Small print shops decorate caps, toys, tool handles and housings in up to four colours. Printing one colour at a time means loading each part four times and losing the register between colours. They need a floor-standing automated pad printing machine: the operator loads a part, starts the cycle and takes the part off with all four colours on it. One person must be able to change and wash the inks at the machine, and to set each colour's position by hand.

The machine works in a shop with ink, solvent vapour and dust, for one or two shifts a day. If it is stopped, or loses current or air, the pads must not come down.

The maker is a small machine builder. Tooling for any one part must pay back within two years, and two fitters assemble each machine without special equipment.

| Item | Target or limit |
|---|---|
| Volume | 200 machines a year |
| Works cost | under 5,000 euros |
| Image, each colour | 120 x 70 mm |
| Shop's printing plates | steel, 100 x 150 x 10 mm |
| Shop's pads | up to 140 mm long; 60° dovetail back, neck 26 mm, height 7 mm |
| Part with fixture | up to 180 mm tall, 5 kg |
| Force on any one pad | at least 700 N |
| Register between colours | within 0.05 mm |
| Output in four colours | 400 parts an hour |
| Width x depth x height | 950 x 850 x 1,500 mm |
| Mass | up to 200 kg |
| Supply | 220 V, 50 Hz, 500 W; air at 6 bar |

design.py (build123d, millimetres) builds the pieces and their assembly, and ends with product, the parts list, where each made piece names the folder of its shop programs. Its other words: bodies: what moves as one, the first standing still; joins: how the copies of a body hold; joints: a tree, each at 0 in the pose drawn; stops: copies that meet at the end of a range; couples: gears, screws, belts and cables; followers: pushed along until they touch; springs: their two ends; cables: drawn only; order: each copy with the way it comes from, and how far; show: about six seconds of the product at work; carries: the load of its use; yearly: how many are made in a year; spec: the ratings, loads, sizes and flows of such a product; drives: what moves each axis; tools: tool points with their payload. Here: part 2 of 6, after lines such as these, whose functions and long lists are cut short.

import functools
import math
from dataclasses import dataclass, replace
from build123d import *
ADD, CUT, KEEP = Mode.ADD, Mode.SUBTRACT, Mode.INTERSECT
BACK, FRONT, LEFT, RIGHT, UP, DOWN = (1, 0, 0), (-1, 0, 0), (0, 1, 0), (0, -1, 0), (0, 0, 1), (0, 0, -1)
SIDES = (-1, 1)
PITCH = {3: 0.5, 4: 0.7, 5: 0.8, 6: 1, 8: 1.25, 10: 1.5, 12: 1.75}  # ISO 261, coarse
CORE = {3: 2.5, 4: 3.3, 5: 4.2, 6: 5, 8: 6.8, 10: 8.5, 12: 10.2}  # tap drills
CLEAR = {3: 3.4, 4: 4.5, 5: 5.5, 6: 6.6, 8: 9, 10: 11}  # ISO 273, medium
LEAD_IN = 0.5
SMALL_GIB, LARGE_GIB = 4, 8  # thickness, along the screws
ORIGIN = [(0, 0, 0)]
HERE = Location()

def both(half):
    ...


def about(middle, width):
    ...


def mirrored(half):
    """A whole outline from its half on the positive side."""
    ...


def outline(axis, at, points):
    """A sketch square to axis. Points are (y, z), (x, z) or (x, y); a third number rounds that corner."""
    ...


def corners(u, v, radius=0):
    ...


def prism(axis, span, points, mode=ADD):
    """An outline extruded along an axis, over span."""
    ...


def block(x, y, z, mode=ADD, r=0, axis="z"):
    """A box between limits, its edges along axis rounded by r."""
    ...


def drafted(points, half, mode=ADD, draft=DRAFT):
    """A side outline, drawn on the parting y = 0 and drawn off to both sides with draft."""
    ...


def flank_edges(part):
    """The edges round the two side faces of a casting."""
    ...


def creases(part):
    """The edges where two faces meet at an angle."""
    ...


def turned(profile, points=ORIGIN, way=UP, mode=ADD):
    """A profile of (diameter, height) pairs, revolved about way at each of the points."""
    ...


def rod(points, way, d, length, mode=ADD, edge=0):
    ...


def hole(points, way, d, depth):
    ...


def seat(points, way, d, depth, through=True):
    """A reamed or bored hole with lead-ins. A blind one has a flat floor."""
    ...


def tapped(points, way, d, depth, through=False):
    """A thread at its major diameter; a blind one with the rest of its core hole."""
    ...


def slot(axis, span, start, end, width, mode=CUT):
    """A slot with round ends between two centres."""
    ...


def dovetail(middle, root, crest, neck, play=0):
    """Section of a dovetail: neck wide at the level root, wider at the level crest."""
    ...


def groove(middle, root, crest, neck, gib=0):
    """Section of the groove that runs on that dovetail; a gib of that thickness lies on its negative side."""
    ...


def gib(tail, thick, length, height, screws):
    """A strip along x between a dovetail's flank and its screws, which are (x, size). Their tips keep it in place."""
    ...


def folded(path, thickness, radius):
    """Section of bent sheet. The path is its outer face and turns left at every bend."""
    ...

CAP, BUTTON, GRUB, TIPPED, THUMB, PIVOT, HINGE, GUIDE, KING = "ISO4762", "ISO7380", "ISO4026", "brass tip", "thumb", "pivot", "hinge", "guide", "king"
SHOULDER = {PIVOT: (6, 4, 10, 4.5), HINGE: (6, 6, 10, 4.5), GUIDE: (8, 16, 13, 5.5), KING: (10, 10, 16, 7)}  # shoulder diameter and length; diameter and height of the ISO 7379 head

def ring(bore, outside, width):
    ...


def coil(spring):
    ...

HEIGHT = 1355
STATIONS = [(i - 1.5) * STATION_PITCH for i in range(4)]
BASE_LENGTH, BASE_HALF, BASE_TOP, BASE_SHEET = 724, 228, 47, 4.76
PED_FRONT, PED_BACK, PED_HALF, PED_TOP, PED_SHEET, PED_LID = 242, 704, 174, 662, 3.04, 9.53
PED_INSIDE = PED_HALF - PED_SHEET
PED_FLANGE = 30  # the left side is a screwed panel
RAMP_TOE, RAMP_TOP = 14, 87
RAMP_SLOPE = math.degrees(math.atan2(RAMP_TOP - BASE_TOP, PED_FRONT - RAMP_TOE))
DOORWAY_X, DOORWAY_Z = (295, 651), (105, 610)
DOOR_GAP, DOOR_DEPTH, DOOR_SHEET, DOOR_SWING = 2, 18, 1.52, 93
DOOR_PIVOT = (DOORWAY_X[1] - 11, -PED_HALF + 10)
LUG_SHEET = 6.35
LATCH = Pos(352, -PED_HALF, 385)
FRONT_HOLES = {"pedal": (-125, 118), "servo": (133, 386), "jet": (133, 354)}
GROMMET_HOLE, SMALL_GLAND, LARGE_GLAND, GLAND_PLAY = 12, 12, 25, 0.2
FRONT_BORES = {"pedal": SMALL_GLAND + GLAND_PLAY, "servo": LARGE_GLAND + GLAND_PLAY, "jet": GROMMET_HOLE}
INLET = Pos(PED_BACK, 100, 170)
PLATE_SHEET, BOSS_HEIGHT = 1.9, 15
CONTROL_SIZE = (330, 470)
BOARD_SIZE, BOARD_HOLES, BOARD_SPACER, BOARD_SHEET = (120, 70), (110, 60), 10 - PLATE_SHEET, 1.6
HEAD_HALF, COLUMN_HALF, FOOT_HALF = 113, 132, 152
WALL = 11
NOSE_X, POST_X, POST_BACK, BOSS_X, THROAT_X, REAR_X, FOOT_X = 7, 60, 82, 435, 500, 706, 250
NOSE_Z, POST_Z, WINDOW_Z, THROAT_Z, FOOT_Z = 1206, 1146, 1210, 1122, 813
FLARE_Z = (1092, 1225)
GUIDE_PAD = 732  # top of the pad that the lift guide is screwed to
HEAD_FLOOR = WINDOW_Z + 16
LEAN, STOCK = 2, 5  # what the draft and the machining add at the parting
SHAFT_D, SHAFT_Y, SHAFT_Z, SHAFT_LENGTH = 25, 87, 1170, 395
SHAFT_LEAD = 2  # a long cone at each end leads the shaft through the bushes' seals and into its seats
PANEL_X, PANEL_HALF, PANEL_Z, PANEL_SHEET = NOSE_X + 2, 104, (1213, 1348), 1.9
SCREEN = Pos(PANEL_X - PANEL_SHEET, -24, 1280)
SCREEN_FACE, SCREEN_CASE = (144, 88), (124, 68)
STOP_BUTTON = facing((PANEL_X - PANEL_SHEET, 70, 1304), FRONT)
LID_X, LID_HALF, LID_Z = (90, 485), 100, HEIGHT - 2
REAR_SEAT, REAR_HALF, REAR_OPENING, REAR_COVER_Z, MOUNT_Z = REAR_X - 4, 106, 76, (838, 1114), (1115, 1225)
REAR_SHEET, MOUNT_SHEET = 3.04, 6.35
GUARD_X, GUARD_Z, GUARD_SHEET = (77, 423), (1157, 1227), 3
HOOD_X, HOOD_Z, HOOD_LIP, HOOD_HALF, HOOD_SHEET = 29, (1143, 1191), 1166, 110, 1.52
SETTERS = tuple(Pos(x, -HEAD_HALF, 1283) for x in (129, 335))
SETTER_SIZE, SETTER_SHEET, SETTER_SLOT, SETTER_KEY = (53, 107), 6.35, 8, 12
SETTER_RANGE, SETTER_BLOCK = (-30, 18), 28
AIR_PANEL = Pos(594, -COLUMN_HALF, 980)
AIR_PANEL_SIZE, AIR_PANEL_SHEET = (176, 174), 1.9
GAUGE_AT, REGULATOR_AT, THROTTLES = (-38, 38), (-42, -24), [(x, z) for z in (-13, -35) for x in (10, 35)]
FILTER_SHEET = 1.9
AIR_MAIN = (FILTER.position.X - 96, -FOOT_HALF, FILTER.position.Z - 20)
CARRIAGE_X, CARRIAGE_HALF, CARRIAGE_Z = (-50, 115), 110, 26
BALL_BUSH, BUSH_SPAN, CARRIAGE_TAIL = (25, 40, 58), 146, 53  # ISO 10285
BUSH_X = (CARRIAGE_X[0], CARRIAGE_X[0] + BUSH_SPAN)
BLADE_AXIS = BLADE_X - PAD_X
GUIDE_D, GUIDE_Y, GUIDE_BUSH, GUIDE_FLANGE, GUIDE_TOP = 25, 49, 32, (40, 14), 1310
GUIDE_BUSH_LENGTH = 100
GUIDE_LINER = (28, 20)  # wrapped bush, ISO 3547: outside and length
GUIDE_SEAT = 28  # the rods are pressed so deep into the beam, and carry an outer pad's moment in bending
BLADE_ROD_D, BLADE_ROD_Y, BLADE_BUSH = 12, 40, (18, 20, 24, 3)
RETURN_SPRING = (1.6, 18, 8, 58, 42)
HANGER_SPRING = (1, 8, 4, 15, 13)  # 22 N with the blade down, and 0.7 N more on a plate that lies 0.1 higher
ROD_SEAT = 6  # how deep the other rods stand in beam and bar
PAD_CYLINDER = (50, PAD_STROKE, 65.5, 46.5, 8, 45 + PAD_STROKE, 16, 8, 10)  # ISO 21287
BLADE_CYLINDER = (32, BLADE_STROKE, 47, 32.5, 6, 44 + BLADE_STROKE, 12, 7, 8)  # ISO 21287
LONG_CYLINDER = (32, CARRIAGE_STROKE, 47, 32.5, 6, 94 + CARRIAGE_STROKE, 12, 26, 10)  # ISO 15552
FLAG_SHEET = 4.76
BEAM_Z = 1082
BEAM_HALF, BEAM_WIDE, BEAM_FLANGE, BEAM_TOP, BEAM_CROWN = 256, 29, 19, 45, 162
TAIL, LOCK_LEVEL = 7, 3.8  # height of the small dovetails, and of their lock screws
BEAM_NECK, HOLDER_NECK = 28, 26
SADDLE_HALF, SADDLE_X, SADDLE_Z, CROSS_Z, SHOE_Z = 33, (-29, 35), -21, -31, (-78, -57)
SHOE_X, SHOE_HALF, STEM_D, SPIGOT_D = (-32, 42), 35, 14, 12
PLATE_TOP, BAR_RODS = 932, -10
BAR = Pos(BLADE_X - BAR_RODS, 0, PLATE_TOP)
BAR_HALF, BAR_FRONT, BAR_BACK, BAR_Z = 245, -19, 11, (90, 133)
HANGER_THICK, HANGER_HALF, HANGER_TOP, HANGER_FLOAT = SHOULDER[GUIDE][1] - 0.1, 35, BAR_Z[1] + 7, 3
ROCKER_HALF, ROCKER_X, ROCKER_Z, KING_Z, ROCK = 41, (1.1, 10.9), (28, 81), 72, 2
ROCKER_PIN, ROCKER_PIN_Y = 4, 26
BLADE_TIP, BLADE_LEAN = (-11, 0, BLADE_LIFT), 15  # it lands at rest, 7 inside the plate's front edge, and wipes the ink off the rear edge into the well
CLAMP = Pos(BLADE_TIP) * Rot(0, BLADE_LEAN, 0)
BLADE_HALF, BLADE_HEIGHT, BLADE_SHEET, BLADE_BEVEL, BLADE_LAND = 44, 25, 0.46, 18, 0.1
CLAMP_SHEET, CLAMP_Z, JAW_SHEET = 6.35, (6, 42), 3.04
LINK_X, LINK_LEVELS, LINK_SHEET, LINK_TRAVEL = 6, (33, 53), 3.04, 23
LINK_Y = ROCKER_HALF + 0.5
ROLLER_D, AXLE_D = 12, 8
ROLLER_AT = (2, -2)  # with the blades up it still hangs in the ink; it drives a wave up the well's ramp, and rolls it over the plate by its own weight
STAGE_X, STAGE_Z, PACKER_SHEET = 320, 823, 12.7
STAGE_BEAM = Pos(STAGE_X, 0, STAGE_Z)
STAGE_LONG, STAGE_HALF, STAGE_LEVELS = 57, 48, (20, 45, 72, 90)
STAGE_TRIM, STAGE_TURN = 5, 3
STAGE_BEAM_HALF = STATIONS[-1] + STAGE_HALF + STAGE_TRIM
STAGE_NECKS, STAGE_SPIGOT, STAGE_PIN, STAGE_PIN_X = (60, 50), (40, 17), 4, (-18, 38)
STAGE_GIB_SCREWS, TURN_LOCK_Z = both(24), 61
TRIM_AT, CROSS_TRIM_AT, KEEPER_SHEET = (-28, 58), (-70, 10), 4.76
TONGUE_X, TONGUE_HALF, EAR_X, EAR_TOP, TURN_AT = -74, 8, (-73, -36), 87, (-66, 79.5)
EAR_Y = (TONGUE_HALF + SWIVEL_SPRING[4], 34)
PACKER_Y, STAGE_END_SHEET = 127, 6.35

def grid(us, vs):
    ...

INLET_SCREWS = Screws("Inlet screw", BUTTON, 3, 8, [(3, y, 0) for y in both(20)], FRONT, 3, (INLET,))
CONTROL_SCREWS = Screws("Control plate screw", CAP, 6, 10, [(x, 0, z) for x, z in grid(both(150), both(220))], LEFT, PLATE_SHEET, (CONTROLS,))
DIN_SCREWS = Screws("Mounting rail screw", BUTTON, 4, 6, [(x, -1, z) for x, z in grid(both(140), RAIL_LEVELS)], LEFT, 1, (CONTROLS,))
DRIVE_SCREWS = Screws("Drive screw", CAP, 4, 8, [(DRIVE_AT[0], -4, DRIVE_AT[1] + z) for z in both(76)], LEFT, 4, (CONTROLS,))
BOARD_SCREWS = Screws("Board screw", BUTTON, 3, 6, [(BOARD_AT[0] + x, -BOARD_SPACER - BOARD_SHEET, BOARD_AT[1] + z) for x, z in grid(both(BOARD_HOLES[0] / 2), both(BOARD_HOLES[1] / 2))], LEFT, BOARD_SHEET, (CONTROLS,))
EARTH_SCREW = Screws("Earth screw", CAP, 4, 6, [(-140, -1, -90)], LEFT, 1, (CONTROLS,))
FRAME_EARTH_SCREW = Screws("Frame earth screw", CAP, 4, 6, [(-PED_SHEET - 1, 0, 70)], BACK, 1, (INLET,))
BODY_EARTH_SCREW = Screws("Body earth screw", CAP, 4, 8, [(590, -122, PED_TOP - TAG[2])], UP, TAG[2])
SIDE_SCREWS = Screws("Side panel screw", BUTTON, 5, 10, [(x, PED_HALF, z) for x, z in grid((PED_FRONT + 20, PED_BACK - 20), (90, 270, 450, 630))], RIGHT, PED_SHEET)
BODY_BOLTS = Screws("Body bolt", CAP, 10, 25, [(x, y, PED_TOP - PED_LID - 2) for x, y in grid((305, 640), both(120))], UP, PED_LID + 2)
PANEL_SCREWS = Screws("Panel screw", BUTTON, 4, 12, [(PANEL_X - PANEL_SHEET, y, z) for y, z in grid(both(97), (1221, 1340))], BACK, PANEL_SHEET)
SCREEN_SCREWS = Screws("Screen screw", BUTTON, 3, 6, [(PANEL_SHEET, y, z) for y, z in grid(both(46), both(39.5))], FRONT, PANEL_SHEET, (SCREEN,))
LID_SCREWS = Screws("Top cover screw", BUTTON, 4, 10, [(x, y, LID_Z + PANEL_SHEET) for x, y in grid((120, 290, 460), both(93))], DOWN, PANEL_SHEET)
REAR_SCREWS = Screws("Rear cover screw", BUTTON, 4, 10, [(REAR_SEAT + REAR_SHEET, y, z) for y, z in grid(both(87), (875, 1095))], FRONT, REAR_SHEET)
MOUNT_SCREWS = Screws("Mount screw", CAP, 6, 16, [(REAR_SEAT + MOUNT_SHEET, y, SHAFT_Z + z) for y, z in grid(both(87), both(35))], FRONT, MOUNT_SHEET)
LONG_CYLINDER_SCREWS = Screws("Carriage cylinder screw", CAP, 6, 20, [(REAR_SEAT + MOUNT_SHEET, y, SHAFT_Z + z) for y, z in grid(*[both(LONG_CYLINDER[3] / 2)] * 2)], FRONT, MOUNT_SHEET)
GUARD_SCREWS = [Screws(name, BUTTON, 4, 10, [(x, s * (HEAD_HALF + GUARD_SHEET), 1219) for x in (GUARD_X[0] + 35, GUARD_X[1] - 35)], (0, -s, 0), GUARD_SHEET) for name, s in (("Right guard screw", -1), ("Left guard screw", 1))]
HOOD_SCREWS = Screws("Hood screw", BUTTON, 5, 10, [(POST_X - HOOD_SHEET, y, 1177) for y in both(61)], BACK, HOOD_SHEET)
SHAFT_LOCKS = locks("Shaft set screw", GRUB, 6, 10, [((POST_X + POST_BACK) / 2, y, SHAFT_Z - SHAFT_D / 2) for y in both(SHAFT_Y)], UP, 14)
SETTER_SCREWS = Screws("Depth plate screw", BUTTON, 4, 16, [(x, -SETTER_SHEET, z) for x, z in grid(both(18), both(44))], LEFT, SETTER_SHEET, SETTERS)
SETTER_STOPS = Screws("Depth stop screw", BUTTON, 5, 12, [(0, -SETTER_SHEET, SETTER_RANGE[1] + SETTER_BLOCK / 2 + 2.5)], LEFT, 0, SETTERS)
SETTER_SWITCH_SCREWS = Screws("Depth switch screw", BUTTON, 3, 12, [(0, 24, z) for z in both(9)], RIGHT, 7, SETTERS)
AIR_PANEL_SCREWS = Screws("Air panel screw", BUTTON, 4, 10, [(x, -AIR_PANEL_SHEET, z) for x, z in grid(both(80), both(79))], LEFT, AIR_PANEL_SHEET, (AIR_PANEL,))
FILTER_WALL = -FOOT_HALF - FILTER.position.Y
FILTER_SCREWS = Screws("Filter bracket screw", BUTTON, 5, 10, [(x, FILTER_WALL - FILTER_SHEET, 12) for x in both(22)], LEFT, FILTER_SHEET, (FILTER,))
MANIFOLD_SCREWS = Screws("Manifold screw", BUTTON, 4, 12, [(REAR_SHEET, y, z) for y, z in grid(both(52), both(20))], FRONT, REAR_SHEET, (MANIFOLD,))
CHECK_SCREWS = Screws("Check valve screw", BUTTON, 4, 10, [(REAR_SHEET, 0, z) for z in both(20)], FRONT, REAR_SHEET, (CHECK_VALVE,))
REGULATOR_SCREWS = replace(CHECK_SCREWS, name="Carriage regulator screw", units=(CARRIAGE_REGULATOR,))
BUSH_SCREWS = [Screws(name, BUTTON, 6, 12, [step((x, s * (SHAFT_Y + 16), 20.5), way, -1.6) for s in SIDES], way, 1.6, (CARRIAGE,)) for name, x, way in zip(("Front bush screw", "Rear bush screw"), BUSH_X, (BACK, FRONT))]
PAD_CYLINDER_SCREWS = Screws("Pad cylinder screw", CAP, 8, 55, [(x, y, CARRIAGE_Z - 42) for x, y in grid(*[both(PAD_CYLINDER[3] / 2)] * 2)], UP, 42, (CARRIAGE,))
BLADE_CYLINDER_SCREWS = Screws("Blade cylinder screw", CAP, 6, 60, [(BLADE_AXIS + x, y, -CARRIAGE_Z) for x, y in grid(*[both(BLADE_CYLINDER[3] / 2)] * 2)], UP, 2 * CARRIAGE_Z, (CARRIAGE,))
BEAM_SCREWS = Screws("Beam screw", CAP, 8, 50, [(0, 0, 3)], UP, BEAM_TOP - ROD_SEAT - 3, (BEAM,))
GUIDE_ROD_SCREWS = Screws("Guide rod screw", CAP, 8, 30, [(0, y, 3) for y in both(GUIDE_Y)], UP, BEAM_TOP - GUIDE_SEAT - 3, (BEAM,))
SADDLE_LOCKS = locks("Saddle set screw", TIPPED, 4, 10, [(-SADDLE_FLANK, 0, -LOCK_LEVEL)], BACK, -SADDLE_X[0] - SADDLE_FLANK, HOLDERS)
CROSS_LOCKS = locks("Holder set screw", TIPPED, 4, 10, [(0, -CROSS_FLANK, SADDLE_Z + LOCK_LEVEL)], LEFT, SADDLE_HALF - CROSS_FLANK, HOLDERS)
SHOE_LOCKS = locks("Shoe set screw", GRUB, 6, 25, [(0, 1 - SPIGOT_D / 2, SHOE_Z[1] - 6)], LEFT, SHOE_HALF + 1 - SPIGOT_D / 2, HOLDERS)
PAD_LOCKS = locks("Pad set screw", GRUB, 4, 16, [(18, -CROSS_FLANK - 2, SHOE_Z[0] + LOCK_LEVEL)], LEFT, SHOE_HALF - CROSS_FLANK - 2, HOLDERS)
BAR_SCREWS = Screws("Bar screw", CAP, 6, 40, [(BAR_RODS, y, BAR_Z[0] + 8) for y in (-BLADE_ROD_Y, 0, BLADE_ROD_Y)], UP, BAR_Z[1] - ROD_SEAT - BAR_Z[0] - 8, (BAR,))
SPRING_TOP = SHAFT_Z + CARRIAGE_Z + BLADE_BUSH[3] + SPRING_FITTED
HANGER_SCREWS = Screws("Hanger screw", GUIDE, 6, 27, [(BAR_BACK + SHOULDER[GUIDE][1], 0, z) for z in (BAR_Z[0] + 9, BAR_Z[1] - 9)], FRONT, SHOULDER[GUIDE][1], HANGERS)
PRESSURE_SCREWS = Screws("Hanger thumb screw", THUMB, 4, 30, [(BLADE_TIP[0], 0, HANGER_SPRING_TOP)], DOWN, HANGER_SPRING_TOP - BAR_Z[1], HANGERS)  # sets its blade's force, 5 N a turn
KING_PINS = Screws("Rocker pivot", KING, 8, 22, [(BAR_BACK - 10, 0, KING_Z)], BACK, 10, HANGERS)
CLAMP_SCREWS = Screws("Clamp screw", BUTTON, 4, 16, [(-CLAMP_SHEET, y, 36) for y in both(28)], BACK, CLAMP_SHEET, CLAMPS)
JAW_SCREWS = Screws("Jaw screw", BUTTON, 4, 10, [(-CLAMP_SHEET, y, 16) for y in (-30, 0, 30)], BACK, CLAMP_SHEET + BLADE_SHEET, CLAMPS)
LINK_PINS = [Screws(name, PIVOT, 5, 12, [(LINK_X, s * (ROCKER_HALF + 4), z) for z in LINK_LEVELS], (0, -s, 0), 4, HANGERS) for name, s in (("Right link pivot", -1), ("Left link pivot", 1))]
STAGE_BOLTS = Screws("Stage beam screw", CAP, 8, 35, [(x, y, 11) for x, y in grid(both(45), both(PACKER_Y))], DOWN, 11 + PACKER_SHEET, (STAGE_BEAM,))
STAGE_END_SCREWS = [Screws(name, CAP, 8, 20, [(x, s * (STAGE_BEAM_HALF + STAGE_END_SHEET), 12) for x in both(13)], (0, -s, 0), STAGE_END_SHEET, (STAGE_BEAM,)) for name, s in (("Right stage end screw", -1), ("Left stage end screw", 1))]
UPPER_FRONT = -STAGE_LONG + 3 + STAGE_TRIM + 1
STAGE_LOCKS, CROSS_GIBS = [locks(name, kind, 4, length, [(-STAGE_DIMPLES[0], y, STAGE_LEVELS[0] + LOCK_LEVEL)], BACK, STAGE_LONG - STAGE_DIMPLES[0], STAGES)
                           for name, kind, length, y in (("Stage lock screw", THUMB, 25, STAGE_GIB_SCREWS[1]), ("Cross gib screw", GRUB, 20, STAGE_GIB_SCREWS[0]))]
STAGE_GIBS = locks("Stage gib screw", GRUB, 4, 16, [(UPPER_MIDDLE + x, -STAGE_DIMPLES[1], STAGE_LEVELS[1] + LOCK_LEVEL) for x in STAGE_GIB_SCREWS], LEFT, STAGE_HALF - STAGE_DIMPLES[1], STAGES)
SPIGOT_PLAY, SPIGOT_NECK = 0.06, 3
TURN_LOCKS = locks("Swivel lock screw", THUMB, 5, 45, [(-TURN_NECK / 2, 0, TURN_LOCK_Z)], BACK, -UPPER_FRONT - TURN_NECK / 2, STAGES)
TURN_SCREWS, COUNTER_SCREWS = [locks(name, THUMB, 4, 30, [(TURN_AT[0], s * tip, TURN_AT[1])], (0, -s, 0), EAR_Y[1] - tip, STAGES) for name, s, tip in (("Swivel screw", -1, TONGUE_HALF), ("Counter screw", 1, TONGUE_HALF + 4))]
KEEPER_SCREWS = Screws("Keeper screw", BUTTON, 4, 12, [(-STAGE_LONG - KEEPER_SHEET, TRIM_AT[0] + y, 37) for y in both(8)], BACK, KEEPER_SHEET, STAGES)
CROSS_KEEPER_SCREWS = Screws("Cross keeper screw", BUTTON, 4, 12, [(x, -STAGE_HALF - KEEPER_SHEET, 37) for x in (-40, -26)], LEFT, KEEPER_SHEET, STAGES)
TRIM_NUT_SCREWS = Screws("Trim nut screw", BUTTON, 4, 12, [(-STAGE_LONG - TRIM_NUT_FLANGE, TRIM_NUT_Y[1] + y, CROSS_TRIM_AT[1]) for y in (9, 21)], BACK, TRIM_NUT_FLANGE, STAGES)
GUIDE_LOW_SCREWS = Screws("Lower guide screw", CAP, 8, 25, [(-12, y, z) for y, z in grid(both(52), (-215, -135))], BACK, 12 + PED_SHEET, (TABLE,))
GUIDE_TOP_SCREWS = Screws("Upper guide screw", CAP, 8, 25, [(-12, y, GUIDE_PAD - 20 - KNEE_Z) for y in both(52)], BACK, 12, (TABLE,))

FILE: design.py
def make_pedestal_shell():
    with BuildPart() as shell:
        prism("z", (BASE_TOP, PED_TOP), folded([(PED_FRONT + PED_FLANGE, PED_INSIDE), (PED_FRONT, PED_INSIDE), (PED_FRONT, -PED_HALF), (PED_BACK, -PED_HALF), (PED_BACK, PED_INSIDE), (PED_BACK - PED_FLANGE, PED_INSIDE)], PED_SHEET, PED_SHEET))
        block(DOORWAY_X, (-PED_HALF, -PED_INSIDE), DOORWAY_Z, CUT, 2, "y")
        for name, (y, z) in FRONT_HOLES.items():
            hole([(PED_FRONT, y, z)], BACK, FRONT_BORES[name], PED_SHEET)
        GUIDE_LOW_SCREWS.on(HERE).clear()
        _, y, z = INLET.position
        block((PED_BACK - PED_SHEET, PED_BACK), about(y, 28), about(z, 48), CUT, 2, "x")
        INLET_SCREWS.on(HERE).tap(PED_SHEET)
        for screws in (FRAME_EARTH_SCREW, SIDE_SCREWS):  # the earth tag's seat is kept bare of powder
            screws.on(HERE).pierce(PED_SHEET)
        for i in range(6):  # vents in the back
            slot("x", (PED_BACK - PED_SHEET, PED_BACK), (-60, 500 + 16 * i), (60, 500 + 16 * i), 6)
            slot("x", (PED_BACK - PED_SHEET, PED_BACK), (-110, 120 + 16 * i), (10, 120 + 16 * i), 6)
    return shell.part


def make_pedestal_side():
    with BuildPart() as side:
        block((PED_FRONT + 2 * PED_SHEET, PED_BACK - 2 * PED_SHEET), (PED_INSIDE, PED_HALF), (BASE_TOP + 1, PED_TOP), r=3, axis="y")
        SIDE_SCREWS.clear()
    return side.part


def make_pedestal_top():
    z = (PED_TOP - PED_LID, PED_TOP)
    with BuildPart() as top:
        block((PED_FRONT + PED_SHEET, PED_BACK - PED_SHEET), (-PED_INSIDE, PED_INSIDE - PED_SHEET), z, r=PED_SHEET)
        block((PED_FRONT + PED_FLANGE + 0.5, PED_BACK - PED_FLANGE - 0.5), (0, PED_INSIDE), z)
        block((500, 660), both(90), z, CUT, 12)  # way for leads and tubes
        hole([(x, y, PED_TOP) for x, y, _ in BODY_EARTH_SCREW.seats], DOWN, 24, PED_LID)  # for the body's earth tag
        BODY_BOLTS.clear()
    return top.part


def make_guide_backing():
    with BuildPart() as backing:
        block((PED_SHEET, PED_SHEET + PED_LID), both(75), (-235, -118), r=5, axis="x")
        GUIDE_LOW_SCREWS.tap(PED_LID)
    return backing.part


def make_ramp():
    """Lies along x from its toe."""
    length = (PED_FRONT - RAMP_TOE) / math.cos(math.radians(RAMP_SLOPE))
    with BuildPart() as ramp:
        block((0, length), both(PED_HALF), (0, PED_SHEET))
    return ramp.part


def make_ramp_cheek():
    tip = RAMP_TOE + 3 / math.tan(math.radians(RAMP_SLOPE))
    with BuildPart() as cheek:
        prism("y", both(PED_SHEET / 2), [(tip, BASE_TOP), (PED_FRONT, BASE_TOP), (PED_FRONT, RAMP_TOP), (tip, BASE_TOP + 3)])
    return cheek.part


def make_door_lug():
    with BuildPart() as lug:
        prism("z", (0, LUG_SHEET), [(-20, -PED_INSIDE - DOOR_PIVOT[1]), (30, -PED_INSIDE - DOOR_PIVOT[1]), (30, 10, 5), (-20, 10, 5)])
        tapped(ORIGIN, UP, 5, LUG_SHEET, True)
    return lug.part


def make_door_stop():
    y = -PED_HALF + DOOR_DEPTH + PED_SHEET
    with BuildPart() as stop:
        prism("z", about(LATCH.position.Z, 60), folded([(DOORWAY_X[0] + 10, y), (DOORWAY_X[0] - 20, y), (DOORWAY_X[0] - 20, -PED_INSIDE)], PED_SHEET, PED_SHEET))
    return stop.part


def make_door():
    x, z = [(a + DOOR_GAP, b - DOOR_GAP) for a, b in (DOORWAY_X, DOORWAY_Z)]
    face, back, corner = -PED_HALF, -PED_HALF + DOOR_DEPTH, 2 * DOOR_SHEET + 0.5
    with BuildPart() as door:
        prism("z", (z[0] + corner, z[1] - corner), folded([(x[0], back), (x[0], face), (x[1], face), (x[1], back)], DOOR_SHEET, DOOR_SHEET))
        prism("x", (x[0] + corner, x[1] - corner), folded([(back, z[1]), (face, z[1]), (face, z[0]), (back, z[0])], DOOR_SHEET, DOOR_SHEET))
        hole([(*DOOR_PIVOT, z[0])], UP, 6.2, z[1] - z[0])
        block(about(LATCH.position.X, 22), (face, face + DOOR_SHEET), about(LATCH.position.Z - 26, 80), CUT, 2, "y")
    return door.part


def make_plate_boss():
    with BuildPart() as boss:
        rod(ORIGIN, UP, 16, BOSS_HEIGHT, edge=LEAD_IN)
        tapped(ORIGIN, UP, 6, BOSS_HEIGHT, True)
    return boss.part


def make_control_plate():
    with BuildPart() as plate:
        block(both(CONTROL_SIZE[0] / 2), (0, PLATE_SHEET), both(CONTROL_SIZE[1] / 2), r=5, axis="y")
        CONTROL_SCREWS.clear()
        for screws in (DIN_SCREWS, DRIVE_SCREWS, EARTH_SCREW):
            screws.pierce(PLATE_SHEET)
        hole([(x, 0, z) for x, _, z in BOARD_SCREWS.seats], LEFT, 4.2, PLATE_SHEET)
    return plate.part


def make_valve_board():  # six coil drivers between the controller and the valves
    with BuildPart() as board:
        block(both(BOARD_SIZE[0] / 2), both(BOARD_SIZE[1] / 2), (0, BOARD_SHEET))
        hole([(x, y, 0) for x, y in grid(both(BOARD_HOLES[0] / 2), both(BOARD_HOLES[1] / 2))], UP, 3.2, BOARD_SHEET)
    return board.part


# ---------------------------------------------------------------- body and its covers

def body_blank():
    """The outside of the casting, with its draft and its machining stock."""
    top, rear, under = HEIGHT + LEAN, REAR_X + LEAN, WINDOW_Z - LEAN
    with BuildPart() as head:
        drafted([(NOSE_X - STOCK, top, 9), (NOSE_X - STOCK, NOSE_Z - LEAN, 9), (POST_X - STOCK, NOSE_Z - LEAN, 4), (POST_X - STOCK, POST_Z - LEAN, 9), (POST_BACK + LEAN, POST_Z - LEAN, 9),
                 (POST_BACK + LEAN, under, 4), (THROAT_X, under), (THROAT_X, top)], HEAD_HALF)
        fillet([e for e in flank_edges(head.part) if e.center().X < THROAT_X - 5], 4)
    with BuildPart() as column:
        drafted([(BOSS_X - LEAN, top), (BOSS_X - LEAN, THROAT_Z - LEAN, 10), (THROAT_X - LEAN, THROAT_Z - LEAN, 26), (THROAT_X - LEAN, FOOT_Z - 20), (rear, FOOT_Z - 20), (rear, top, 10)], COLUMN_HALF + 1)
        prism("x", (0, rear + 10), mirrored([(COLUMN_HALF, PED_TOP), (COLUMN_HALF, FLARE_Z[0], 150), (HEAD_HALF, FLARE_Z[1], 150), (HEAD_HALF, top + 40)]), KEEP)
        fillet([e for e in flank_edges(column.part) if e.center().Z > FOOT_Z and (e.center().X > BOSS_X + 3 or e.center().Z < THROAT_Z + 12)], 4)
    with BuildPart() as foot:
        drafted(corners((FOOT_X - LEAN, rear), (PED_TOP - STOCK, FOOT_Z + LEAN), 9), FOOT_HALF)
        fillet(flank_edges(foot.part), 4)
    with BuildPart() as blank:
        add([head.part, column.part, foot.part])
        drafted(corners((PED_FRONT - STOCK, FOOT_X + 12), (PED_TOP - STOCK, GUIDE_PAD), 4), 72)
    return blank.part


def body_prints():
    """The core's prints, which leave the openings at the top, the back, the foot, the nose, under the head and behind the air panel."""
    with BuildPart() as prints:
        drafted(corners((LID_X[0] + 14, LID_X[1] - 14), (HEIGHT - 30, HEIGHT + 50), 10), LID_HALF - 14)
        drafted(corners((REAR_X - 30, REAR_X + 50), (REAR_COVER_Z[0] + 18, MOUNT_Z[1] - 10), 10), REAR_OPENING)
        drafted(corners((FOOT_X + 36, REAR_X - 36), (PED_TOP - 50, PED_TOP + 30), 10), 98)
        drafted(corners((NOSE_X - 45, NOSE_X + 30), (PANEL_Z[0] + 17, PANEL_Z[1] - 17), 8), PANEL_HALF - 13)
        drafted(corners((POST_BACK + 12, BOSS_X - 6), (WINDOW_Z - 45, WINDOW_Z + 30), 6), HEAD_HALF - WALL - 6)
        drafted(corners((BOSS_X - 30, BOSS_X + 40), (SHAFT_Z - 28, HEAD_FLOOR + 20), 8), 38)  # the carriage cylinder looks through here
        x, _, z = AIR_PANEL.position
        face = outline("z", 0, corners(about(x, 142), about(z, 140), 10)).face()
        add(Plane.XZ.offset(COLUMN_HALF - 20) * Solid.extrude_taper(face, Vector(UP) * 45, 3))
    return prints.part


def body_room():
    """The hollow of the casting."""
    floor, roof, back = PED_TOP + 15, FOOT_Z - 15, REAR_SEAT - 10
    with BuildPart() as room:
        prism("y", both(FOOT_HALF - WALL), [(NOSE_X + WALL, HEIGHT - WALL, 6), (NOSE_X + WALL, HEAD_FLOOR, 6), (BOSS_X + 20, HEAD_FLOOR, 6), (BOSS_X + 20, THROAT_Z + WALL, 6), (THROAT_X + WALL, THROAT_Z + WALL, 36),
                                            (THROAT_X + WALL, roof, 12), (FOOT_X + WALL, roof, 6), (FOOT_X + WALL, floor, 6), (back, floor, 6), (back, HEIGHT - WALL, 6)])
        prism("x", (0, REAR_X), mirrored([(FOOT_HALF - WALL, 0), (FOOT_HALF - WALL, roof + 3), (COLUMN_HALF - WALL, roof + 3), (COLUMN_HALF - WALL, FLARE_Z[0], 150), (HEAD_HALF - WALL, FLARE_Z[1] - 12, 150), (HEAD_HALF - WALL, HEIGHT)]), KEEP)
        fillet(creases(room.part), 4)
    return room.part


ACROSS = both(FOOT_HALF + 10)
BODY_CUTS = {  # what is milled off the casting: limits in x, y and z, and the radius of the corners; then the cutter's axis
    "foot": ((0, REAR_X + 30), ACROSS, (PED_TOP - 10, PED_TOP), 0, "z"),
    "nose": ((0, NOSE_X), ACROSS, (NOSE_Z - 10, HEIGHT + 20), 0, "x"),
    "seat of the front panel": ((NOSE_X, PANEL_X), both(PANEL_HALF + 0.5), (PANEL_Z[0] - 0.5, PANEL_Z[1] + 0.5), 5, "x"),
    "seat of the hood": ((POST_X - 10, POST_X), ACROSS, (POST_Z - 20, HOOD_Z[1] + 3), 0, "x"),
    "seat of the lift guide": ((PED_FRONT - 30, PED_FRONT), both(90), (PED_TOP, GUIDE_PAD + 1), 0, "z"),
    "seat of the top cover": ((LID_X[0] - 0.5, LID_X[1] + 0.5), both(LID_HALF + 0.5), (LID_Z, HEIGHT + 10), 8.5, "z"),
    "seat of the rear covers": ((REAR_SEAT, REAR_X + 10), both(REAR_HALF + 0.5), (REAR_COVER_Z[0] - 0.5, MOUNT_Z[1] + 0.5), 8.5, "x"),
    **{f"way to the {name} shaft seat": ((REAR_SEAT - 14, REAR_SEAT), (s * (REAR_OPENING - 10), s * (SHAFT_Y + 15)), about(SHAFT_Z, 32), 8.5, "x") for name, s in (("right", -1), ("left", 1))},
    **{f"seat of the {name} packer": (about(STAGE_X, 2 * STAGE_LONG + 40), (s * (PACKER_Y - 19), s * FOOT_HALF), (STAGE_Z - PACKER_SHEET, STAGE_Z + 10), 8.5, "y") for name, s in (("right", -1), ("left", 1))},
    **{f"window of the {name} depth switch": (about(p.X, 20), (-HEAD_HALF, WALL + 2 - HEAD_HALF), (p.Z - 48, p.Z + 46), 6.5, "y") for name, p in zip(("front", "rear"), [s.position for s in SETTERS])},
}


def make_body():
    with BuildPart() as body:
        add(body_blank())
        add([body_room(), body_prints()], mode=CUT)
        for x, y, z, radius, axis in BODY_CUTS.values():
            block(x, y, z, CUT, radius, axis)
        seat([(POST_X, y, SHAFT_Z) for y in both(SHAFT_Y)], BACK, SHAFT_D + 0.03, POST_BACK + 4 - POST_X, False)
        hole([(BOSS_X + 24, y, SHAFT_Z) for y in both(SHAFT_Y)], FRONT, SHAFT_D + 0.03, 28)  # reamed from the back, in the same jig as the front seats
        hole([AIR_MAIN], LEFT, GROMMET_HOLE, WALL)
        for screws, wall in ((BODY_BOLTS, 15), (BODY_EARTH_SCREW, 15), (PANEL_SCREWS, 0), (LID_SCREWS, 9), (REAR_SCREWS, 10), (MOUNT_SCREWS, 10), (HOOD_SCREWS, 0), (GUARD_SCREWS[0], 0), (GUARD_SCREWS[1], 0), (SHAFT_LOCKS, 20),
                             (SETTER_SCREWS, WALL), (AIR_PANEL_SCREWS, WALL + 4), (FILTER_SCREWS, WALL), (STAGE_BOLTS, 13), (GUIDE_TOP_SCREWS, 19)):
            screws.on(HERE).tap(wall)
    return body.part


def make_front_panel():
    _, y, z = SCREEN.position
    with BuildPart() as panel:
        block((PANEL_X - PANEL_SHEET, PANEL_X), both(PANEL_HALF), PANEL_Z, r=5, axis="x")
        block((PANEL_X - PANEL_SHEET, PANEL_X), about(y, SCREEN_CASE[0] + 1), about(z, SCREEN_CASE[1] + 1), CUT, 1, "x")
        hole([tuple(STOP_BUTTON.position)], BACK, 22.3, PANEL_SHEET)  # IEC 60947-5-1, 22 mm
        PANEL_SCREWS.clear()
        SCREEN_SCREWS.on(HERE).clear()
    return panel.part


def make_top_cover():
    with BuildPart() as cover:
        block(LID_X, both(LID_HALF), (LID_Z, LID_Z + PANEL_SHEET), r=8)
        LID_SCREWS.clear()
    return cover.part


def make_rear_cover():  # carries the valves
    x = (REAR_SEAT, REAR_SEAT + REAR_SHEET)
    with BuildPart() as cover:
        block(x, both(REAR_HALF), REAR_COVER_Z, r=8, axis="x")
        REAR_SCREWS.clear()
        MANIFOLD_SCREWS.on(HERE).clear()
        CHECK_SCREWS.on(HERE).clear()
        REGULATOR_SCREWS.on(HERE).clear()
        for i in range(3):  # the exhaust air leaves here
            slot("x", x, (-50, 868 + 14 * i), (50, 868 + 14 * i), 6)
    return cover.part


def make_cylinder_mount():  # its screws are tightened with the carriage run back, which lines the cylinder up
    with BuildPart() as mount:
        block((REAR_SEAT, REAR_SEAT + MOUNT_SHEET), both(REAR_HALF), MOUNT_Z, r=8, axis="x")
        hole([(REAR_SEAT, 0, SHAFT_Z)], BACK, 30.3, MOUNT_SHEET)  # ISO 15552 centring collar
        MOUNT_SCREWS.clear()
        LONG_CYLINDER_SCREWS.clear()
    return mount.part


def make_guard():
    with BuildPart() as guard:
        block(GUARD_X, both(GUARD_SHEET / 2), GUARD_Z, r=2, axis="y")
        hole([(x, -GUARD_SHEET / 2, z) for x, _, z in GUARD_SCREWS[0].seats], LEFT, CLEAR[4], GUARD_SHEET)
    return guard.part


HOOD_PATH = [(HOOD_X, HOOD_LIP), (HOOD_X, HOOD_Z[0] + 11), (HOOD_X + 11, HOOD_Z[0]), (POST_X, HOOD_Z[0]), (POST_X, HOOD_Z[1])]


def make_hood():
    with BuildPart() as hood:
        prism("y", both(HOOD_HALF - HOOD_SHEET), folded(HOOD_PATH, HOOD_SHEET, HOOD_SHEET))
        HOOD_SCREWS.clear()
    return hood.part


def make_hood_cheek():
    with BuildPart() as cheek:
        prism("y", both(HOOD_SHEET / 2), [*[(*p, 3) for p in HOOD_PATH[1:4]], HOOD_PATH[4], (HOOD_X + 2, HOOD_Z[1] - 4, 26), (HOOD_X, HOOD_LIP - 6)])
    return cheek.part


def make_depth_plate():
    y = (-SETTER_SHEET, 0)
    with BuildPart() as plate:
        block(both(SETTER_SIZE[0] / 2), y, both(SETTER_SIZE[1] / 2), r=5, axis="y")
        slot("y", y, (0, SETTER_RANGE[0] - SETTER_KEY / 2 + 0.15), (0, SETTER_RANGE[1] + SETTER_KEY / 2 + 0.5), SETTER_SLOT)
        SETTER_SCREWS.clear()
        SETTER_STOPS.tap(SETTER_SHEET)
    return plate.part


def make_depth_slider():
    with BuildPart() as slider:
        block(both(7), (0, 17), both(SETTER_BLOCK / 2))
        slot("y", (-4, 0), (0, -SETTER_KEY / 2), (0, SETTER_KEY / 2), SETTER_SLOT - 0.3, ADD)
        tapped([(0, -4, 0)], LEFT, 5, 12)
        SETTER_SWITCH_SCREWS.tap()
    return slider.part


def make_depth_knob():
    with BuildPart() as knob:
        turned([(0, -12), (4, -12), (5, -11.5), (5, -2), (3.8, -2), (3.8, 0), (13, 0), (13, 3), (21, 9), (21, 23), (19, 24), (0, 24)])
    return knob.part


def make_air_panel():
    with BuildPart() as panel:
        block(both(AIR_PANEL_SIZE[0] / 2), (-AIR_PANEL_SHEET, 0), both(AIR_PANEL_SIZE[1] / 2), r=5, axis="y")
        for (x, z), d in ((GAUGE_AT, 42.3), (REGULATOR_AT, 22.3), *[(p, 10.3) for p in THROTTLES]):
            hole([(x, 0, z)], RIGHT, d, AIR_PANEL_SHEET)
        AIR_PANEL_SCREWS.clear()
    return panel.part


def make_filter_bracket():
    with BuildPart() as bracket:
        prism("x", both(30), folded([(-22, 0), (FILTER_WALL, 0), (FILTER_WALL, 22)], FILTER_SHEET, FILTER_SHEET))
        hole(ORIGIN, UP, 30.5, FILTER_SHEET)
        FILTER_SCREWS.clear()
    return bracket.part


# ---------------------------------------------------------------- carriage

def plain_rod(d, length, bottom=0, top=0):
    """Hardened shafting, cut to length and tapped in its soft core."""
    with BuildPart() as part:
        rod(ORIGIN, UP, d, length, edge=LEAD_IN)
        if bottom:
            tapped(ORIGIN, UP, bottom, 2 * bottom + 2)
        if top:
            tapped([(0, 0, length)], DOWN, top, 2 * top + 2)
    return part.part


def make_carriage_shaft():
    tip = SHAFT_D - 2 * LEAD_IN
    with BuildPart() as shaft:
        turned([(0, 0), (tip, 0), (SHAFT_D, SHAFT_LEAD), (SHAFT_D, SHAFT_LENGTH - SHAFT_LEAD), (tip, SHAFT_LENGTH), (0, SHAFT_LENGTH)])
    return shaft.part


def make_pad_guide_rod():
    return plain_rod(GUIDE_D, GUIDE_TOP - BEAM_Z - BEAM_TOP + GUIDE_SEAT, 8, 8)


def make_blade_guide_rod():
    return plain_rod(BLADE_ROD_D, SPRING_TOP - PLATE_TOP - BAR_Z[1] + ROD_SEAT, 6, 6)


def push_rod(d, length, stud, screw):
    """Lengthens a cylinder's rod: a stud at the top, a thread at the foot, a hole for a tommy bar."""
    relief, tip = 2 * PITCH[stud], length + 1.4 * stud
    with BuildPart() as part:
        turned([(0, 0), (d - 1, 0), (d, LEAD_IN), (d, length), (CORE[stud] - 0.5, length), (CORE[stud] - 0.5, length + relief), (stud, length + relief), (stud, tip - 1), (stud - 2, tip), (0, tip)])
        tapped(ORIGIN, UP, screw, 2 * screw + 2)
        hole([(0, -d / 2, 32)], LEFT, 4.1, d)
    return part.part


def make_pad_push_rod():
    return push_rod(20, SHAFT_Z + CARRIAGE_Z - PAD_CYLINDER[7] - BEAM_Z - BEAM_TOP + ROD_SEAT, PAD_CYLINDER[8], 8)


def make_blade_push_rod():
    return push_rod(BLADE_ROD_D, SHAFT_Z + CARRIAGE_Z - BLADE_CYLINDER[7] - PLATE_TOP - BAR_Z[1] + ROD_SEAT, BLADE_CYLINDER[8], 6)


def make_carriage():
    top, thick = CARRIAGE_Z, 2 * CARRIAGE_Z
    with BuildPart() as carriage:
        prism("z", both(CARRIAGE_Z), [(x, y, r) for y, x, r in mirrored([(CARRIAGE_HALF, BUSH_X[0], 0), (CARRIAGE_HALF, BUSH_X[1], 0), (CARRIAGE_TAIL, BUSH_X[1], 8.5), (CARRIAGE_TAIL, CARRIAGE_X[1], 0)])])
        seat([(CARRIAGE_X[0], y, 0) for y in both(SHAFT_Y)], BACK, BALL_BUSH[1], BUSH_SPAN)
        seat([(0, y, top) for y in both(GUIDE_Y)], DOWN, GUIDE_BUSH, thick)
        seat([(BLADE_AXIS, y, top) for y in both(BLADE_ROD_Y)], DOWN, BLADE_BUSH[0], thick)
        hole([(0, 0, top)], DOWN, 24, thick)
        hole([(BLADE_AXIS, 0, top)], DOWN, 16, thick)
        tapped([(CARRIAGE_X[1], 0, 0)], FRONT, LONG_CYLINDER[8], CARRIAGE_X[1] - BLADE_AXIS, True)  # M10 x 1.25
        PAD_CYLINDER_SCREWS.clear(thick - PAD_CYLINDER_SCREWS.grip)
        BLADE_CYLINDER_SCREWS.clear()
        for screws in BUSH_SCREWS:  # their washers reach over the bushes' rims
            screws.tap()
    return carriage.part


def make_bush_spacer():
    return ring(34, BALL_BUSH[1] - 0.2, BUSH_SPAN - 2 * BALL_BUSH[2])


def make_guide_bush():
    """Takes a dry-running liner at each end. Its bore closes to the liners' size when it is pressed in; the end that stands above the carriage is relieved."""
    flange, height = GUIDE_FLANGE
    bore, outside, free, fit, top = GUIDE_LINER[0] + 0.02, GUIDE_BUSH + 0.04, GUIDE_BUSH - 0.2, 2 * CARRIAGE_Z, GUIDE_BUSH_LENGTH - height
    with BuildPart() as bush:
        turned([(bore + 1, -height), (flange - 2, -height), (flange, 1 - height), (flange, 0), (outside, 0), (outside, fit - 1), (free, fit), (free, top - LEAD_IN), (free - 1, top),
                (bore + 1, top), (bore, top - LEAD_IN), (bore, LEAD_IN - height)])
    return bush.part


def make_return_spring():
    return coil(RETURN_SPRING)


def make_flag():  # passes the depth switches at both ends of the carriage's stroke
    with BuildPart() as flag:
        prism("z", (0, FLAG_SHEET), [(-12, 11, 5), (-32, -20, 5), (-32, -37, 2), (46, -37, 2), (46, -20, 5), (12, 11, 5)])
        slot("z", (0, FLAG_SHEET), (0, -1.5), (0, 1.5), CLEAR[8])  # sets the gap of 3 to the switches
    return flag.part

# ---------------------------------------------------------------- pad beam

def beam_section(stock=0):
    """With stock, the dovetail is still a plain tongue."""
    tail = dovetail(0, 0, -TAIL, BEAM_NECK)
    under = [(tail[2][0] + stock, -TAIL - stock), (tail[2][0] + stock, -stock)] if stock else [tail[2], tail[1]]
    return mirrored([*under, (BEAM_WIDE, -stock), (BEAM_WIDE, BEAM_FLANGE), (BEAM_WIDE - 2, BEAM_FLANGE), (BEAM_WIDE - 9, BEAM_TOP)])


def make_pad_beam():
    with BuildPart() as beam:
        prism("y", both(BEAM_HALF), beam_section())
        for s in SIDES:
            prism("x", both(BEAM_WIDE), [(s * BEAM_CROWN, BEAM_TOP), (s * BEAM_HALF, BEAM_FLANGE + 1), (s * BEAM_HALF, BEAM_TOP)], CUT)
        seat([(0, y, BEAM_TOP) for y in both(GUIDE_Y)], DOWN, GUIDE_D - 0.04, GUIDE_SEAT, False)
        seat([(0, 0, BEAM_TOP)], DOWN, 20.03, ROD_SEAT, False)
        for screws in (BEAM_SCREWS, GUIDE_ROD_SCREWS):
            screws.clear(3 + TAIL)
    return beam.part


def make_holder_saddle():
    with BuildPart() as saddle:
        block(SADDLE_X, both(SADDLE_HALF), (SADDLE_Z, 0))
        prism("y", both(SADDLE_HALF), groove(0, 0, -TAIL, BEAM_NECK), CUT)
        prism("x", SADDLE_X, groove(0, SADDLE_Z, SADDLE_Z + TAIL, HOLDER_NECK), CUT)
        SADDLE_LOCKS.tap(-SADDLE_X[0] - 5)
        CROSS_LOCKS.tap(SADDLE_HALF - 5)
    return saddle.part


def make_holder_slide():
    with BuildPart() as slide:
        block(both(24), both(24), (CROSS_Z, SADDLE_Z))
        prism("x", both(24), dovetail(0, SADDLE_Z, SADDLE_Z + TAIL, HOLDER_NECK))
        tapped([(0, 0, CROSS_Z)], UP, 8, SADDLE_Z + TAIL - CROSS_Z, True)
    return slide.part


def make_holder_stem():
    foot, spigot = SHOE_Z[1], SPIGOT_D - 0.04
    with BuildPart() as stem:
        turned([(0, foot - 12), (spigot - 1, foot - 12), (spigot, foot - 11.5), (spigot, foot - 9.5), (SPIGOT_D - 2, foot - 9.5), (SPIGOT_D - 2, foot - 2.5), (spigot, foot - 2.5), (spigot, foot), (STEM_D + 4, foot), (STEM_D + 4, foot + 3), (STEM_D, foot + 3),
                (STEM_D, CROSS_Z), (6.2, CROSS_Z), (6.2, CROSS_Z + 2.5), (8, CROSS_Z + 2.5), (8, CROSS_Z + 13), (6, CROSS_Z + 14), (0, CROSS_Z + 14)])
    return stem.part


def make_pad_shoe():
    """A pad's backing slides into its dovetail."""
    with BuildPart() as shoe:
        block(SHOE_X, both(SHOE_HALF), SHOE_Z)
        prism("x", SHOE_X, groove(0, SHOE_Z[0], SHOE_Z[0] + TAIL, HOLDER_NECK), CUT)
        seat([(0, 0, SHOE_Z[1])], DOWN, SPIGOT_D, SHOE_Z[1] - SHOE_Z[0] - TAIL - 0.5)
        SHOE_LOCKS.tap(SHOE_HALF)
        PAD_LOCKS.tap(SHOE_HALF - 5)
    return shoe.part


# ---------------------------------------------------------------- blades

def make_blade_bar():
    with BuildPart() as bar:
        block((BAR_FRONT, BAR_BACK), both(BAR_HALF), BAR_Z)
        seat([(x, y, BAR_Z[1]) for x, y, _ in BAR_SCREWS.seats], DOWN, BLADE_ROD_D + 0.03, ROD_SEAT, False)
        BAR_SCREWS.clear(8)
        for screws in (HANGER_SCREWS, PRESSURE_SCREWS):
            screws.on(BAR).tap()
    return bar.part


def make_hanger():
    """Slides on the bar's back on two shoulder screws, so that each blade finds its own plate."""
    x, play = (BAR_BACK, BAR_BACK + HANGER_THICK), 0.04
    with BuildPart() as hanger:
        block(x, both(HANGER_HALF), (KING_Z - 16, HANGER_TOP))
        block((BLADE_TIP[0] - 7, BAR_BACK), both(9), (BAR_Z[1], HANGER_TOP))  # lies on the bar, under the spring
        for _, _, z in HANGER_SCREWS.seats:
            slot("x", x, (0, z - HANGER_FLOAT + play), (0, z + 0.5), SHOULDER[GUIDE][0] + play)
        hole([(BLADE_TIP[0], 0, HANGER_TOP)], DOWN, CLEAR[4], HANGER_TOP - BAR_Z[1])
        hole([(x[1], ROCKER_PIN_Y, KING_Z)], FRONT, ROCKER_PIN - 0.02, HANGER_THICK)
        KING_PINS.tap(HANGER_THICK)
    return hanger.part


def make_hanger_spring():
    return coil(HANGER_SPRING)


def make_rocker():
    lean, (front, back), (foot, top) = math.radians(BLADE_LEAN), ROCKER_X, ROCKER_Z
    low = (BLADE_TIP[0] + 27 * math.sin(lean), BLADE_TIP[2] + 27 * math.cos(lean))
    knee = BLADE_TIP[2] + (front - BLADE_TIP[0]) / math.tan(lean)
    swing = ROCKER_PIN + round(2 * ROCKER_PIN_Y * math.sin(math.radians(ROCK)), 1)
    with BuildPart() as rocker:
        prism("y", both(ROCKER_HALF), [low, (front, low[1]), (front, foot), (back, foot), (back, top), (front, top), (front, knee)])
        seat([(front, 0, KING_Z)], BACK, SHOULDER[KING][0], back - front)
        turned([(0, 0), (swing, 0), (swing, 5), (0, 5 + 0.3 * swing)], [(back, ROCKER_PIN_Y, KING_Z)], FRONT, CUT)  # the hanger's pin ends the rocking
        CLAMP_SCREWS.on(HERE, CLAMP).tap(16)
        for pins in LINK_PINS:
            pins.tap()
    return rocker.part


def make_blade_clamp():
    with BuildPart() as clamp:
        block((-CLAMP_SHEET, 0), both(BLADE_HALF), CLAMP_Z, r=1.5, axis="x")
        CLAMP_SCREWS.clear()
        JAW_SCREWS.clear()
    return clamp.part


def make_blade():
    with BuildPart() as blade:
        prism("y", both(BLADE_HALF), [(0, 0), (BLADE_LAND, 0), (BLADE_SHEET, (BLADE_SHEET - BLADE_LAND) / math.tan(math.radians(BLADE_BEVEL))), (BLADE_SHEET, BLADE_HEIGHT), (0, BLADE_HEIGHT)])
        JAW_SCREWS.clear()
    return blade.part


def make_blade_jaw():
    with BuildPart() as jaw:
        block((BLADE_SHEET, BLADE_SHEET + JAW_SHEET), both(ROCKER_HALF - 1), (CLAMP_Z[0] + 2, BLADE_HEIGHT), r=1.5, axis="x")
        JAW_SCREWS.tap(JAW_SHEET)
    return jaw.part


def make_roller_link():
    """Slides up and down on the rocker's two shoulder screws."""
    (x, z), y, (low, high), play = ROLLER_AT, both(LINK_SHEET / 2), LINK_LEVELS, 0.12
    front, back, eye = LINK_X - 5.7, LINK_X + 7, ROLLER_D / 2 - 1
    with BuildPart() as link:
        prism("y", y, [(front, high + 6.5, 3), (front, z + 9), (x - eye, z + 3, 4), (x - eye, z - eye, 4.5), (x + eye, z - eye, 4.5), (x + eye, z + 1), (back, z + 8, 4), (back, high + 6.5, 3)])
        hole([(x, y[0], z)], LEFT, CLEAR[4], LINK_SHEET)
        slot("y", y, (LINK_X, low - LINK_TRAVEL + play), (LINK_X, high - play), SHOULDER[PIVOT][0] + 0.2)
    return link.part


def make_roller_axle():
    with BuildPart() as axle:
        rod([(0, 0, -LINK_Y)], UP, AXLE_D, 2 * LINK_Y, edge=0.3)
        for s in SIDES:
            tapped([(0, 0, s * LINK_Y)], (0, 0, -s), 4, 9)
    return axle.part


def make_ink_roller():
    with BuildPart() as roller:
        rod([(0, 0, 0.3 - LINK_Y)], UP, ROLLER_D, 2 * LINK_Y - 0.6, edge=LEAD_IN)
        hole([(0, 0, -LINK_Y)], UP, AXLE_D + 0.2, 2 * LINK_Y)
    return roller.part


# ---------------------------------------------------------------- tray stages

def make_stage_packer():
    with BuildPart() as packer:
        block(both(STAGE_LONG + 3), both(18), (-PACKER_SHEET, 0), r=4)
        hole([(x, 0, 0) for x in {p[0] for p in STAGE_BOLTS.seats}], DOWN, 9.5, PACKER_SHEET)
    return packer.part


def stage_beam_section():
    tail = dovetail(0, STAGE_LEVELS[0], STAGE_LEVELS[0] + TAIL, STAGE_NECKS[0])
    return mirrored([(STAGE_LONG, 0), (STAGE_LONG, STAGE_LEVELS[0]), tail[1], tail[2]])


def make_stage_beam():
    top = STAGE_LEVELS[0] + TAIL
    with BuildPart() as beam:
        prism("y", both(STAGE_BEAM_HALF), stage_beam_section())
        for y in STATIONS:  # each cross slide's stop pin runs in a slot
            slot("z", (top - 5, top), (STAGE_PIN_X[0], y - STAGE_TRIM + 0.5), (STAGE_PIN_X[0], y + STAGE_TRIM - 0.5), STAGE_PIN + 1)
        STAGE_BOLTS.clear(STAGE_LEVELS[0] - 11)
        for screws in (*STAGE_END_SCREWS, TRIM_NUT_SCREWS):
            screws.on(STAGE_BEAM).tap()
    return beam.part


def make_stage_end():
    with BuildPart() as end:
        block(both(34), both(STAGE_END_SHEET / 2), (0, 30), r=4, axis="y")
        hole([(x, -STAGE_END_SHEET / 2, z) for x, _, z in STAGE_END_SCREWS[0].seats], LEFT, CLEAR[8], STAGE_END_SHEET)
    return end.part


def make_cross_slide():
    low, high = STAGE_LEVELS[:2]
    with BuildPart() as slide:
        block(both(STAGE_LONG), both(STAGE_HALF), (low, high))
        prism("x", both(STAGE_LONG), dovetail(0, high, high + TAIL, STAGE_NECKS[1]))
        prism("y", both(STAGE_HALF), groove(0, low, low + TAIL, STAGE_NECKS[0], SMALL_GIB), CUT)
        slot("z", (high + TAIL - 5, high + TAIL), (STAGE_PIN_X[1] - STAGE_TRIM + 0.5, 0), (STAGE_PIN_X[1] + STAGE_TRIM - 0.5, 0), STAGE_PIN + 1)
        slot("z", (high - 0.3, high), (UPPER_FRONT + 1.5, 33), (UPPER_FRONT + 1.5, 45), 1)  # a line whose whole width shows once the length slide stands 2 back, where the roller inks all of an image of 120
        hole([(STAGE_PIN_X[0], 0, low)], UP, STAGE_PIN - 0.02, high + TAIL - low)
        for screws in (STAGE_LOCKS, CROSS_GIBS):
            screws.tap(STAGE_LONG - 20)
        for screws in (KEEPER_SCREWS, CROSS_KEEPER_SCREWS):
            screws.tap()
    return slide.part


def make_stage_gib():
    return gib(TAIL, SMALL_GIB, 2 * STAGE_HALF, LOCK_LEVEL, [(x, 4) for x in STAGE_GIB_SCREWS])


def make_length_slide():
    """Its two ears carry the swivel's screws."""
    low, high = STAGE_LEVELS[1:3]
    x = (UPPER_FRONT, STAGE_LONG)
    with BuildPart() as slide:
        block(x, both(STAGE_HALF), (low, high))
        for s in SIDES:
            block(EAR_X, (s * EAR_Y[0], s * EAR_Y[1]), (high, EAR_TOP))
        prism("x", x, groove(0, low, low + TAIL, STAGE_NECKS[1], SMALL_GIB), CUT)
        seat([(0, 0, high)], DOWN, *STAGE_SPIGOT, False)
        hole([(STAGE_PIN_X[1], 0, low)], UP, STAGE_PIN - 0.02, high - low)
        tapped([(UPPER_FRONT, *TRIM_AT)], BACK, 6, 24)
        STAGE_GIBS.tap(STAGE_HALF - 15)
        TURN_LOCKS.tap(-UPPER_FRONT - 10)
        for screws in (TURN_SCREWS, COUNTER_SCREWS):
            screws.tap(EAR_Y[1] - EAR_Y[0])
    return slide.part


def spigot(x, root, d, length, lock, width):
    """It hangs from the level root; a lock screw's tip stands in its groove, at the level lock."""
    d, end, (under, over) = d - SPIGOT_PLAY, root - length, about(lock, width)
    turned([(0, end), (d - 1, end), (d, end + LEAD_IN), (d, under), (d - SPIGOT_NECK, under), (d - SPIGOT_NECK, over), (d, over), (d, root), (0, root)], [(x, 0, 0)])
